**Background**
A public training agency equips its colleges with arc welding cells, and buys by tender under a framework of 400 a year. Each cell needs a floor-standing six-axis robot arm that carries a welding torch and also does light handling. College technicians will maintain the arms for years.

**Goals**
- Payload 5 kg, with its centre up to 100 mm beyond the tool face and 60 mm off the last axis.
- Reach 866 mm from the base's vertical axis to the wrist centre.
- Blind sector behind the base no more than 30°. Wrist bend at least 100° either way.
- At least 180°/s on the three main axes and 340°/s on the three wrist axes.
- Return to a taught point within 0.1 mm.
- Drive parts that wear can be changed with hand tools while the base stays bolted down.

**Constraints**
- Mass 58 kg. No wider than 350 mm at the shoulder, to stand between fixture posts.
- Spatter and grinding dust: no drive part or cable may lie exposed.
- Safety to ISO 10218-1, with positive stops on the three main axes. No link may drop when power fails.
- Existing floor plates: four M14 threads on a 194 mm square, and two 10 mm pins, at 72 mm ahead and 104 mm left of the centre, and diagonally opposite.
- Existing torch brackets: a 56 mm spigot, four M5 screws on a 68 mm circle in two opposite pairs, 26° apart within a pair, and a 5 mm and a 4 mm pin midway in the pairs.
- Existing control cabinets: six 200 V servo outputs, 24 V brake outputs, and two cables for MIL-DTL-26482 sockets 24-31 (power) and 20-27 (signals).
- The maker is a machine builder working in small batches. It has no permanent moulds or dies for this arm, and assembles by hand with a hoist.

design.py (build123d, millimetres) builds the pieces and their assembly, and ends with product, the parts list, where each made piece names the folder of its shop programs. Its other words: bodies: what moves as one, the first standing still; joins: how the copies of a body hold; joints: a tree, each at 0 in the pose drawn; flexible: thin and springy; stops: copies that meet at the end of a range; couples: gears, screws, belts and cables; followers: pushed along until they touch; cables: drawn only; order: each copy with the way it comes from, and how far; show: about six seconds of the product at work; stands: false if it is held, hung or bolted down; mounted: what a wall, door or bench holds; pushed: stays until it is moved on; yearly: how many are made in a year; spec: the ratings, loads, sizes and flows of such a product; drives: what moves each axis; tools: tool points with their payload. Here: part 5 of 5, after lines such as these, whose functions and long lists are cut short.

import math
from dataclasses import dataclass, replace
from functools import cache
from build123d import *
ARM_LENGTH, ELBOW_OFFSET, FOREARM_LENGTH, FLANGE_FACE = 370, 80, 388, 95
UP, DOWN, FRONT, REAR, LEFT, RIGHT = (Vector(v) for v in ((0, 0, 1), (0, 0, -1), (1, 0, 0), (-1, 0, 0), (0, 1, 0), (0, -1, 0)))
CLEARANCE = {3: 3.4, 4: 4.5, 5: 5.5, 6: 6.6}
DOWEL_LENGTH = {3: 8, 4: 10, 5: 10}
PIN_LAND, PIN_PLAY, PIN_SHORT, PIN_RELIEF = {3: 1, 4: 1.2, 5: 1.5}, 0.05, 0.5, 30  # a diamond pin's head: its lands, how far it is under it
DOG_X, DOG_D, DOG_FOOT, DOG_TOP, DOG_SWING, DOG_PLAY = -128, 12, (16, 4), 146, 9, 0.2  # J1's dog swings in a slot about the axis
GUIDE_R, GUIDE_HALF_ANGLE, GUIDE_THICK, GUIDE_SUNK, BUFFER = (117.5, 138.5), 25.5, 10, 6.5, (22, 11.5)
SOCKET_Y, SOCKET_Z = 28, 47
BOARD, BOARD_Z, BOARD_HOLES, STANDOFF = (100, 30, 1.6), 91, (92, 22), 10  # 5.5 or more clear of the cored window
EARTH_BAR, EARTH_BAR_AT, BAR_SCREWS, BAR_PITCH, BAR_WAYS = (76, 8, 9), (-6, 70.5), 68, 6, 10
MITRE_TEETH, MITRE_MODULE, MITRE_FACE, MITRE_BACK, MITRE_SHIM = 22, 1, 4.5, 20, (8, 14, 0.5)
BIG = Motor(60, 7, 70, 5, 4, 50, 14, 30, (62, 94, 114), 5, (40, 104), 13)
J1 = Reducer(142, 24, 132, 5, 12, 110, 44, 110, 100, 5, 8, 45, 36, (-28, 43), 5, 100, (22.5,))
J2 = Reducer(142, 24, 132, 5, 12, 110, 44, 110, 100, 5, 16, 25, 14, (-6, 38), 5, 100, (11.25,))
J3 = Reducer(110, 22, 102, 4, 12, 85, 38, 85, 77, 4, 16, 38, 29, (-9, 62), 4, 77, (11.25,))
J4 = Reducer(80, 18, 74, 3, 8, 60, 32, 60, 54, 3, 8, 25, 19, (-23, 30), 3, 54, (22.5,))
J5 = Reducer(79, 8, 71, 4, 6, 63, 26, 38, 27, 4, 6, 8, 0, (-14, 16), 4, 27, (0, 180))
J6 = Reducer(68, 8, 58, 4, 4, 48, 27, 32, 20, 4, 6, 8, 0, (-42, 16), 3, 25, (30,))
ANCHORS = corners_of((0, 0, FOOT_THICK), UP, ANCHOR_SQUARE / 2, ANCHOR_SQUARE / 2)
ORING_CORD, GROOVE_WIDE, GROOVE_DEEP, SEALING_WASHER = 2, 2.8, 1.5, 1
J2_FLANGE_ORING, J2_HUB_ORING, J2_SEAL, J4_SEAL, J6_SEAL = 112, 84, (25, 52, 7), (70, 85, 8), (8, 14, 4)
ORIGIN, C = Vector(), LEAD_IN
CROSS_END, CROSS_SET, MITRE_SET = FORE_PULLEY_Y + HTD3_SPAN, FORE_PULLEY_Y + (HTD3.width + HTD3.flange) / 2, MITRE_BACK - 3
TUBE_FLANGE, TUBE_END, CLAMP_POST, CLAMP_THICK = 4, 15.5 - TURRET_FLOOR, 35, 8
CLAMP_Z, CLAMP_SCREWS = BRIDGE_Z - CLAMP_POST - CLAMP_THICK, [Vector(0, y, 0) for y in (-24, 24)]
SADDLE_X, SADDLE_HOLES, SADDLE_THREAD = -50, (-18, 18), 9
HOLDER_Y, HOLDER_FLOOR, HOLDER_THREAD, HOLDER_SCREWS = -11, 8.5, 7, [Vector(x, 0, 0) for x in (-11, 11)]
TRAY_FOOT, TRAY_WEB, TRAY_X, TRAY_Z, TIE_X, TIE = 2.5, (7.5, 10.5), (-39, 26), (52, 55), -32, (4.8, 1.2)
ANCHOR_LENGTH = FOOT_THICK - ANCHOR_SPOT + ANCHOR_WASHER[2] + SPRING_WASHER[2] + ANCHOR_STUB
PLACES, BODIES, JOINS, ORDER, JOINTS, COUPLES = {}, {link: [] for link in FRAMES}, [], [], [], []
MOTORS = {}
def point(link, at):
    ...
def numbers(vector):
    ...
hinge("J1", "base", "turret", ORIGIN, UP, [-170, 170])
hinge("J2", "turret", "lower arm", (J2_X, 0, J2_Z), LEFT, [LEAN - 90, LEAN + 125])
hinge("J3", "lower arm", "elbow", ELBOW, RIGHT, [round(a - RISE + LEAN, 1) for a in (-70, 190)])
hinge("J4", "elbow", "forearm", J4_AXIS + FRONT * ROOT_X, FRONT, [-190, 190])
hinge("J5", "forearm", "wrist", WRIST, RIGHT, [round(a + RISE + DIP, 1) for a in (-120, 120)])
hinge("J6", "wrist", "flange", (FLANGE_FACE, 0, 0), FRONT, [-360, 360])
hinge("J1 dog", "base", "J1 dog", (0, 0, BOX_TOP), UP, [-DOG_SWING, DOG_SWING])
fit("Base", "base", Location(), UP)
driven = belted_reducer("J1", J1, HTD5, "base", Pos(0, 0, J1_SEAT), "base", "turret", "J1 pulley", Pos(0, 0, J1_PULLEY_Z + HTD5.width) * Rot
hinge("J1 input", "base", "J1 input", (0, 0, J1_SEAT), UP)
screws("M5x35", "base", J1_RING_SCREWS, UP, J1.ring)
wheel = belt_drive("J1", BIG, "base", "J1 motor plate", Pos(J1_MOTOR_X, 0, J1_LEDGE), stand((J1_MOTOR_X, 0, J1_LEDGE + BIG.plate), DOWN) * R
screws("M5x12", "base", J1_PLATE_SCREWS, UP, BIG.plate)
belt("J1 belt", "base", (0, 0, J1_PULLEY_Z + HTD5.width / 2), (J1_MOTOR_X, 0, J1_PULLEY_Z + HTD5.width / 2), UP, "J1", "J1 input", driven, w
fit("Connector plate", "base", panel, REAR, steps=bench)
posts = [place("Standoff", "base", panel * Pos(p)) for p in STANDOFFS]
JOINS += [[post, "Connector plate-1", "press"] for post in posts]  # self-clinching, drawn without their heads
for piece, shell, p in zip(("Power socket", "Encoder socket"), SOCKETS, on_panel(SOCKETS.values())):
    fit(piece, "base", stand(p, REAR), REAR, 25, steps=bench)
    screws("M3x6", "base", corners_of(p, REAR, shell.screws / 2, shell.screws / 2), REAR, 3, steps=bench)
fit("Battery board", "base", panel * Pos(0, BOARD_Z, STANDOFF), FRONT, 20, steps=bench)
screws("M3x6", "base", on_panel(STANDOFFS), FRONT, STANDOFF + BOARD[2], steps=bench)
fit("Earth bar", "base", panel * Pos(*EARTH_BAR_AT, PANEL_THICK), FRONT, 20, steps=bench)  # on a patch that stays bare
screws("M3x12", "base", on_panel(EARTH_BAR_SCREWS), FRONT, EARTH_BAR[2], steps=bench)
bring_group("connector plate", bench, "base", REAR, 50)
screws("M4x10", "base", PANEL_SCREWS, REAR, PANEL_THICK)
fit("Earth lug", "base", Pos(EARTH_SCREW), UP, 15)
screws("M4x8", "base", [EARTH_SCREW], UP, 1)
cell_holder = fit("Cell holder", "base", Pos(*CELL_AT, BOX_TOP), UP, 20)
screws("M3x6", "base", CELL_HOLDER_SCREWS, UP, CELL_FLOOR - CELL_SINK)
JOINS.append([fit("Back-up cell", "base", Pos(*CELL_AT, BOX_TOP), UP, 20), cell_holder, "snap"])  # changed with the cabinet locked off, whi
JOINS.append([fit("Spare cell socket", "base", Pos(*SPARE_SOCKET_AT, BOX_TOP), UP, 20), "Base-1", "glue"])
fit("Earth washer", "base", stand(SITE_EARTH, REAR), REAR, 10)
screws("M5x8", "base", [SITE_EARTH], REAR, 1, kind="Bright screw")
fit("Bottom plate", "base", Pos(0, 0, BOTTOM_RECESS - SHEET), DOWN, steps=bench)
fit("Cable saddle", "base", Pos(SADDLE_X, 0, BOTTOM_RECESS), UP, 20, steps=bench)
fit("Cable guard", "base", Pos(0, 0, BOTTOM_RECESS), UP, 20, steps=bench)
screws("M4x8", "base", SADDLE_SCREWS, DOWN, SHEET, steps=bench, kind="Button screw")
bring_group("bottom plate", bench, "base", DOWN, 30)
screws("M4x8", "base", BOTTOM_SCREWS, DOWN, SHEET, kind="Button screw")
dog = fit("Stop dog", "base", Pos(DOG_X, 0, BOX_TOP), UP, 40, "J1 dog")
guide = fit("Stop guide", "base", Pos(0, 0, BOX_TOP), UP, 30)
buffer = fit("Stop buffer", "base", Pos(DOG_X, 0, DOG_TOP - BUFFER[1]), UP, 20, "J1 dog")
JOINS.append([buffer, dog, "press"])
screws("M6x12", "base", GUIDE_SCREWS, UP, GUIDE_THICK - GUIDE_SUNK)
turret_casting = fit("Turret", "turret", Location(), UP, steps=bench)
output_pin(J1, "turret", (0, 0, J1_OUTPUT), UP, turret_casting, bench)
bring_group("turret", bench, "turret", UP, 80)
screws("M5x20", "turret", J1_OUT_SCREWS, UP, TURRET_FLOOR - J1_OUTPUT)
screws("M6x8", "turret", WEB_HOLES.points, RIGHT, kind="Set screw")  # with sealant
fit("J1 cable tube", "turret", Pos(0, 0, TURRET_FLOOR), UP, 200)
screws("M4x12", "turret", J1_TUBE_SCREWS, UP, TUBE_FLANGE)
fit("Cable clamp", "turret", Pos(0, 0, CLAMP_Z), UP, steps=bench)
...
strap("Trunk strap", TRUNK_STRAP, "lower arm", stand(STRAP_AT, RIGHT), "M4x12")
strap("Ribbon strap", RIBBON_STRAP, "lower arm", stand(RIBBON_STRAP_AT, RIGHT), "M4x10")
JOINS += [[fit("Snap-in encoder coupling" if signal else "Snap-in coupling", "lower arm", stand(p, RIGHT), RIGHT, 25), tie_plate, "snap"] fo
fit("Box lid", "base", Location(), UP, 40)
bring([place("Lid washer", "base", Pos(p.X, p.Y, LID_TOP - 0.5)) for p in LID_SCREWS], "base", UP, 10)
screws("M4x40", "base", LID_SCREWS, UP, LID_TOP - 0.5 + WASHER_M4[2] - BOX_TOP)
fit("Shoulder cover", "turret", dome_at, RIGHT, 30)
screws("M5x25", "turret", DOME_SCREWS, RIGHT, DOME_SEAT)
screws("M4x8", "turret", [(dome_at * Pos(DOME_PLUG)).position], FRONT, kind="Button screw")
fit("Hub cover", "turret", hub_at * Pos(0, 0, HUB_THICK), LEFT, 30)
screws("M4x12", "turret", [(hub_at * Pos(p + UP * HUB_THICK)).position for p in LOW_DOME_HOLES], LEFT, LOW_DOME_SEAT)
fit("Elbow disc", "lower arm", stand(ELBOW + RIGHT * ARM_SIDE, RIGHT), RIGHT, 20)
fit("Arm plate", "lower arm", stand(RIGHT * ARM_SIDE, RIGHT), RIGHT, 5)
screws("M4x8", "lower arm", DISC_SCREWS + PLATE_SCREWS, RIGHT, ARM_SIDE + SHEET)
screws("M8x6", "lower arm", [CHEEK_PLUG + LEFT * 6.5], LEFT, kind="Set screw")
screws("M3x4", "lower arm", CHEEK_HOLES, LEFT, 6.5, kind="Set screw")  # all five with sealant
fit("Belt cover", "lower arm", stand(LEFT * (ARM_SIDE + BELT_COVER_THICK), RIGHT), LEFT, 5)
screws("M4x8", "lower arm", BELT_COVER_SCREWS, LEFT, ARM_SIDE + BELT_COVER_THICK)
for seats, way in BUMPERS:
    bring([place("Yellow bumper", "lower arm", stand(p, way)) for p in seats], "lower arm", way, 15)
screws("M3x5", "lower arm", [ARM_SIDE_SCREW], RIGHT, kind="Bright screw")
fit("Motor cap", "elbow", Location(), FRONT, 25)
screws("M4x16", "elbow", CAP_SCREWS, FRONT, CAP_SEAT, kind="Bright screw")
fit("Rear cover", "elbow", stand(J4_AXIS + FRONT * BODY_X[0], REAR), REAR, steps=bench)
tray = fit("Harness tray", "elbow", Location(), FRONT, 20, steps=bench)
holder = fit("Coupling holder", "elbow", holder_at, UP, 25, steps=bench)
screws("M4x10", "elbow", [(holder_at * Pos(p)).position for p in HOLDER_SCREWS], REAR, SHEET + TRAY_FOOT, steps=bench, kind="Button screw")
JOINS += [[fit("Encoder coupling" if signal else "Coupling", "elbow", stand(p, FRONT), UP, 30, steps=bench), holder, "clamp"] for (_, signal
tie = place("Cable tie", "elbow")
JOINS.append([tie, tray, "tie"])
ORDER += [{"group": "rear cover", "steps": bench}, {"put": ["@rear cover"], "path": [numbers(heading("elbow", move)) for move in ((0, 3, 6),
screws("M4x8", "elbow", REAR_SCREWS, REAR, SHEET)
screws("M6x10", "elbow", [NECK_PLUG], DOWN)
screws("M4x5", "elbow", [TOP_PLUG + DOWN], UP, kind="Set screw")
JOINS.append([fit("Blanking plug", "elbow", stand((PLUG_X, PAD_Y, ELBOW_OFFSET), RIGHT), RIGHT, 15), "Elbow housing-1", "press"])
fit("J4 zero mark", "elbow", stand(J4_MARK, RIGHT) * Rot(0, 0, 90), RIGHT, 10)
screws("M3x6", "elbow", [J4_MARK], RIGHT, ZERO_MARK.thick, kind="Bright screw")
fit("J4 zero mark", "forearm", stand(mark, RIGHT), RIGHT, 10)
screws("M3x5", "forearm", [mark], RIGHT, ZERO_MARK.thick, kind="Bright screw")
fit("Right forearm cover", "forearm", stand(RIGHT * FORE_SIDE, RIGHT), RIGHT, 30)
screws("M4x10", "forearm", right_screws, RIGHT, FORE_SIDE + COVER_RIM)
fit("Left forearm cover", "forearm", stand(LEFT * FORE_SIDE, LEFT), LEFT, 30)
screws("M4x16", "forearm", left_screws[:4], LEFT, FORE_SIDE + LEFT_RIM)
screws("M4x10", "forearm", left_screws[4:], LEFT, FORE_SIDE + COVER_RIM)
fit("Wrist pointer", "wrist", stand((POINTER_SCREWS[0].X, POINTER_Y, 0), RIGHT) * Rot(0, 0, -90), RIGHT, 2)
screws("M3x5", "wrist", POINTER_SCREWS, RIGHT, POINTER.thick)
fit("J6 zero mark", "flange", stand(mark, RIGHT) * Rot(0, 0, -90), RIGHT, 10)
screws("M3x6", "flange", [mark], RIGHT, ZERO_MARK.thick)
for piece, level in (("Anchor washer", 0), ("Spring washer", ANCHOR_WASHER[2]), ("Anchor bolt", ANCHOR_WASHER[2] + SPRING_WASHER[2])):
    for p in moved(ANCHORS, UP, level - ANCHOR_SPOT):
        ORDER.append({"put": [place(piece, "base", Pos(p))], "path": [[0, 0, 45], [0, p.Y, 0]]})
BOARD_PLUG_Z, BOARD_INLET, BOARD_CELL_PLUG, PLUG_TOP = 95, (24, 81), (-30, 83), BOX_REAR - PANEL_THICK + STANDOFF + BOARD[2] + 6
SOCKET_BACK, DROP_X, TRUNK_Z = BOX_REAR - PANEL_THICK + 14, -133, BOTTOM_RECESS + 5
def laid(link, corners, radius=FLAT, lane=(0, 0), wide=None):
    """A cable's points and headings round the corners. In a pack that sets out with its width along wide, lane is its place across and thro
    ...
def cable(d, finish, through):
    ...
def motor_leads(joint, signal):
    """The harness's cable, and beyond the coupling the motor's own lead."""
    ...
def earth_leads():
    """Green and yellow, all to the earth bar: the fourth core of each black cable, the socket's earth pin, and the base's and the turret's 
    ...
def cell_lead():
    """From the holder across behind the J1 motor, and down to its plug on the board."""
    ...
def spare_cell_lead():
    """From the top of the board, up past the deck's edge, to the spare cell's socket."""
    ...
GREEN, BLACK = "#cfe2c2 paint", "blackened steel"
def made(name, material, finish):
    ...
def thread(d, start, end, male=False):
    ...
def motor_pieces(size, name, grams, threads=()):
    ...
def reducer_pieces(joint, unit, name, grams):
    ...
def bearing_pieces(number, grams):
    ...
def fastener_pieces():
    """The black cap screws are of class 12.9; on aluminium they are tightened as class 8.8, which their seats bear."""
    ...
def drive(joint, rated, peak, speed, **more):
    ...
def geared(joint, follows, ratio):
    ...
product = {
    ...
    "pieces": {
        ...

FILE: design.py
        **{k: v for name in ("Trunnion", "J4 shaft", "Bevel cartridge", "Cross shaft", "Tool flange", "Stop dog") for k, v in made(name, "steel C45", BLACK).items()},
        **made("J2 hub", "aluminium 6061-T6", GREEN),
        **made("Root plate", "aluminium 6061-T6", "#8e9396 aluminium"),
        **made("Connector plate", "mild steel S235", "black paint"),
        **{k: v for name in ("J1 cable tube", "J4 cable tube", "Cable guard", "Trunnion liner") for k, v in made(name, "acetal (POM)", "white plastic").items()},
        **made("Wrist pointer", "stainless steel 304", "stainless steel"),
        **made("J4 zero mark", "stainless steel 304", "stainless steel"),
        **made("J6 zero mark", "stainless steel 304", "#c8b44a paint"),
        **made("Battery board", "FR4", "green plastic"),
        **made("Harness tray", "PA12", "white plastic"),
        **motor_pieces("Large", "AC servo motor 400 W 200 V 2.5 A, 1.27 N m, with 24 V brake and absolute encoder", (850, 250, 400, 100), [thread(5, (0, 0, BIG.shaft_length), (0, 0, BIG.shaft_length - 14))]),
        **motor_pieces("Medium", "AC servo motor 150 W 200 V 1.4 A, 0.48 N m, with 24 V brake and absolute encoder", (430, 110, 160, 50)),
        **motor_pieces("Small", "AC servo motor 80 W 200 V 0.9 A, 0.25 N m, with 24 V brake and absolute encoder", (270, 70, 160, 50)),
        **reducer_pieces("J1", J1, "strain wave reducer size 32, 120:1, sealed hollow-shaft unit with crossed roller bearing", (1900, 1600, 800)),
        **reducer_pieces("J2", J2, "strain wave reducer size 32, 160:1, oil-lubricated hat unit for 7000 rpm with Oldham coupling and crossed roller bearing", (1300, 1200, 440)),
        **reducer_pieces("J3", J3, "strain wave reducer size 25, 100:1, sealed hollow-shaft unit with crossed roller bearing", (930, 730, 440)),
        **reducer_pieces("J4", J4, "strain wave reducer size 17, 80:1, sealed hollow-shaft unit with crossed roller bearing", (430, 330, 160)),
        **reducer_pieces("J5", J5, "strain wave reducer size 17, 80:1, sealed cup unit with input shaft and crossed roller bearing", (450, 110, 70)),
        **reducer_pieces("J6", J6, "strain wave reducer size 14, 50:1, sealed cup unit with input shaft and crossed roller bearing", (270, 70, 50)),
        **bearing_pieces("6816", (60, 90)), **bearing_pieces("6813", (50, 80)), **bearing_pieces("6811", (33, 50)), **bearing_pieces("688", (1.4, 2.6)),
        **{f"{joint} belt": {"bought": f"timing belt HTD {size}", "material": "rubber CR", "finish": "black rubber"} for joint, size in (("J1", "515-5M-9"), ("J3", "600-5M-9"), ("J4", "435-3M-6"), ("J5", "330-3M-6"), ("J6", "450-3M-6"))},
        "Mitre gear": {"bought": "mitre gear module 1, 22 teeth, bore 8, hardened steel", "finish": "steel", "grams": 16, "threads": [thread(3, (8.5, 0, MITRE_SET), (4, 0, MITRE_SET))]},
        **{piece: {"bought": "rotary shaft seal {} x {} x {}".format(*sizes), "material": f"rubber {compound}", "finish": "black rubber"}
           for piece, sizes, compound in (("J2 shaft seal", J2_SEAL, "FKM"), ("J4 shaft seal", J4_SEAL, "NBR"), ("Cross shaft seal", J6_SEAL, "NBR"))},

        "Mitre shim": {"bought": "shim ring DIN 988 {} x {} x {}".format(*MITRE_SHIM), "finish": "steel", "grams": 0.4},
        "Breather": {"bought": "breather plug M6 with sintered filter", "finish": "brass", "grams": 4, "threads": [thread(6, ORIGIN, (0, 0, -7), True)]},
        "J2 flange O-ring": {"bought": f"ORING {J2_FLANGE_ORING}x{ORING_CORD}", "material": "rubber NBR"},
        "J2 hub O-ring": {"bought": f"ORING {J2_HUB_ORING}x{ORING_CORD}", "material": "rubber NBR"},
        "Power socket": {"bought": "circular panel connector MIL-DTL-26482 24-31, 31 pins of size 16, 1000 V 13 A, keyed", "finish": "dark grey paint", "grams": 80},
        "Encoder socket": {"bought": "circular panel connector MIL-DTL-26482 20-27, 27 pins, keyed", "finish": "dark grey paint", "grams": 55},
        "Lifting eye": {"bought": "eye bolt M8 JIS B1168", "finish": "zinc steel", "grams": 30, "threads": [thread(8, ORIGIN, (0, 0, -13), True)]},
        "Yellow bumper": {"bought": "urethane bumper 16 x 14 with M6 stud", "material": "TPU", "finish": "#ecc84a plastic", "grams": 7, "threads": [thread(6, ORIGIN, (0, 0, -8), True)]},
        "Wrist bumper": {"bought": "self-adhesive rubber bumper 15 x 9", "material": "rubber NBR", "finish": "black rubber"},
        "Stop buffer": {"bought": f"urethane buffer sleeve for a {DOG_D} mm pin, {BUFFER[0]} across, 95 Shore A", "material": "TPU", "finish": "#ecc84a plastic"},
        "Blanking plug": {"bought": "rubber blanking plug for a 24 mm hole", "material": "rubber EPDM", "finish": "black rubber"},
        "Cable clamp": {"bought": "two-part nylon cable clamp with rubber lining and two M4 inserts, window 25 x 10", "finish": "black plastic", "grams": 9, "threads": [thread(4, p + UP * CLAMP_THICK, p) for p in CLAMP_SCREWS]},
        "Clamp post": {"bought": f"spacer sleeve {CLEARANCE[4]} x 10 x {CLAMP_POST}", "finish": "aluminium", "grams": 6},
        "Cable saddle": {"bought": "nylon cable saddle with rubber lining and two M4 inserts, window 25 x 10", "finish": "black plastic", "grams": 6, "threads": [thread(4, (0, y, 0), (0, y, SADDLE_THREAD)) for y in SADDLE_HOLES]},
        "Trunk strap": {"bought": "nylon cable strap with rubber lining, window 25 x 10", "finish": "black plastic", "grams": 4},
        "Ribbon strap": {"bought": "two-part nylon cable strap with rubber lining, window 28 x 5", "finish": "black plastic", "grams": 4},
        "Coupling": {"bought": "in-line power plug and receptacle, 6 poles at 3 mm, 600 V 5 A, latched, coded by axis, with cable grips", "finish": "black plastic", "grams": 3},
        "Snap-in coupling": {"bought": "in-line power plug and receptacle, 6 poles at 4.2 mm, 600 V 9 A, latched, coded by axis, with cable grips and a snap-in foot", "finish": "black plastic", "grams": 6},
        "Encoder coupling": {"bought": "in-line signal plug and receptacle, 8 poles at 2 mm, 50 V 2 A, latched, coded by axis, with cable grips", "finish": "white plastic", "grams": 1.5},
        "Snap-in encoder coupling": {"bought": "in-line signal plug and receptacle, 8 poles at 2 mm, 50 V 2 A, latched, coded by axis, with cable grips and a snap-in foot", "finish": "white plastic", "grams": 1.5},
        "Coupling holder": {"bought": "two-part nylon clip with two M4 inserts, for three power and three signal plugs", "finish": "black plastic", "grams": 10, "threads": [thread(4, p, p + UP * HOLDER_THREAD) for p in HOLDER_SCREWS]},
        "Cable tie": {"bought": f"nylon cable tie {TIE[0]} x 120", "material": "PA6", "finish": "black plastic", "flexible": True},
        "Grommet": {"bought": "slit rubber cable grommet for an 18 mm hole, four cables", "material": "rubber NBR", "finish": "black rubber"},
        "Earth washer": {"bought": "ISO7089 M5", "finish": "stainless steel"},
        "Lid washer": {"bought": "ISO7089 M4", "finish": BLACK},
        "Earth lug": {"bought": "serrated ring terminal M4 for 1.5 mm2", "finish": "zinc steel", "grams": 1},
        "Earth bar": {"bought": f"brass earth bar, {BAR_WAYS} push-in ways for 0.5 to 2.5 mm2, 24 A", "finish": "brass", "grams": 36},
        "Cell holder": {"bought": "holder for one AA cell, with 150 mm lead and keyed JST PH plug", "material": "PP", "finish": "black plastic", "grams": 8},
        "Back-up cell": {"bought": "primary lithium cell ER14505, size AA, 3.6 V 2.6 Ah", "finish": "#5a3f8c plastic", "grams": 18},
        "Spare cell socket": {"bought": "two-pole socket for a keyed JST PH plug, with lead and self-adhesive foot", "finish": "white plastic", "grams": 1},
        "Sealing washer M5": {"bought": "copper sealing washer DIN 7603 A 5 x 9", "finish": "copper", "grams": 0.4},
        "Sealing washer M6": {"bought": "copper sealing washer DIN 7603 A 6 x 10", "finish": "copper", "grams": 0.4},
        "Standoff": {"bought": f"STANDOFF M3x{STANDOFF}"},
        **{f"Dowel {d}x{length}": {"bought": f"ISO2338 {d}x{length}"} for d, length in DOWEL_LENGTH.items()},
        **{f"Diamond pin {d}x{length}": {"bought": f"diamond locating pin, hardened and ground steel, {length} long, shank {d} s6, head {d - PIN_PLAY:g} h6 with lands of {PIN_LAND[d]}", "finish": "steel"} for d, length in DOWEL_LENGTH.items()},
        "Anchor washer": {"bought": "ISO7089 M14", "finish": "#b08a4a zinc steel"},
        "Spring washer": {"bought": "split lock washer DIN 7980 for M14", "finish": "#b08a4a zinc steel", "grams": 4},
        "Anchor bolt": {"bought": "socket head anchor bolt M14, class 12.9", "finish": "#b08a4a zinc steel", "grams": 70, "threads": [thread(14, ORIGIN, (0, 0, -ANCHOR_LENGTH), True)]},
        **fastener_pieces(),
    },
    "bodies": BODIES,
    "joins": JOINS,
    "joints": JOINTS,
    "stops": [{"joint": "J1 dog", "at": side * DOG_SWING, "between": [dog, guide]} for side in (-1, 1)],
    "followers": [{"joint": "J1 dog", "between": [buffer, *stop_screws], "pushed": True}],
    "couples": [
        geared("J1", "J1 input", 121), geared("J2", "J2 rotor", -161), geared("J3", "J3 input", 100), geared("J4", "J4 input", 81), geared("J5", "J5 input", -80), geared("J6", "J6 input", -50),
        {"follows": "J6 cross shaft", "drive": "J6 input", "ratio": -1, "between": [cross_gear, input_gear]},
        *COUPLES,  # the J6 motor also turns as far as J5 does, to keep the flange still
    ],
    # Rated: the motor's torque through its belt, less the drag of the unit and its seals, through the ratio at 90%; or the reducer's own limit.
    #   J1 (1.27 x 36/26 - 0.7) x 121, J2 (1.27 - 0.2) x 161, J3 (1.27 x 36/26 - 0.5) x 100, J4 (0.48 - 0.25) x 81, J5 (0.25 - 0.04) x 80, J6 (0.25 - 0.07) x 50.
    # At their peak the motors give three times as much, which the controller limits; none passes 6000 rpm.
    "drives": [drive("J1", 114, 340, 200), drive("J2", 153, 372, 200), drive("J3", 87, 204, 260), drive("J4", 15, 45, 380), drive("J5", 15, 45, 380), drive("J6", 7, 23, 510, **{"with": "J5"})],
    "tools": [{"on": "Tool flange-1", "at": numbers(point("flange", (FLANGE_FACE, 0, 0))), "payload_kg": 5}],
    # Rails, all from the controller's cabinet, which holds the six amplifiers, with their overload trips, and the two-channel stop circuit that cuts them and drops the brakes:
    #   motors: 200 V three-phase, one amplifier each, 7.5 A peak (J1 to J3), 4.2 A (J4) and 2.7 A (J5, J6), by the power socket and the six black cables,
    #     each with 4 x 0.75 and 2 x 0.25 mm2 in thin-wall ETFE;
    #   brakes: 24 V, 0.3 A each, from the controller's brake outputs, by the thin pair in each black cable;
    #   encoders: 5 V, 0.1 A each, and one serial pair each, by the encoder socket, the battery board and the six grey cables;
    #   turn counts: 3.6 V, under 0.1 mA, from the lithium cell under the box lid, or a spare one in the socket near it, each through its own resistor and diode on the board, by a core in each grey cable;
    #   screens: of each grey cable, on the sixth pole of its plugs, by the board to its standoffs and to the encoder socket;
    #   earth: from the cell to the screw on the base's rear; from the power socket's 31st pin (18 are phases, 12 brakes) by 1.25 mm2 to the earth bar;
    #     from the bar by 1.5 mm2 to the base's and the turret's own earth screws, and by the fourth core of each black cable to its motor's frame,
    #     and so to lower arm, elbow and forearm.
    #   couplings: 9 A for J2 and J3, 5 A for J4 to J6; those of the encoders are of another family, and white.
    "cables": [
        *[lead for joint in MOTORS for signal in (0, 1) for lead in motor_leads(joint, signal)],
        cable(6, "grey plastic", laid("base", [(SOCKET_BACK, SOCKET_Y, SOCKET_Z - 5), (-231, SOCKET_Y, SOCKET_Z - 5), (-231, *BOARD_INLET), (PLUG_TOP, *BOARD_INLET)], 18)),
        cell_lead(),
        spare_cell_lead(),
        *earth_leads(),
    ],
    "order": ORDER,
    "show": [
        {"move": {"J1": -35, "J2": 62, "J3": -8, "J5": 40}, "seconds": 1.4},
        {"move": {"J1": 30, "J2": 70, "J3": 4, "J4": 25, "J5": 35, "J6": 120}, "seconds": 2, "steady": True},
        {"move": {"J1": 60, "J2": 30, "J3": 30, "J4": -100, "J5": 130, "J6": -250}, "seconds": 1.6},
        {"move": {"J1": 0, "J2": 0, "J3": 0, "J4": 0, "J5": 0, "J6": 0}, "seconds": 1.4},
    ],
    "spec": {"grams": 58000},
    "stands": False,
    "mounted": ["Base-1", *[f"Anchor bolt-{k + 1}" for k in range(len(ANCHORS))]],
}
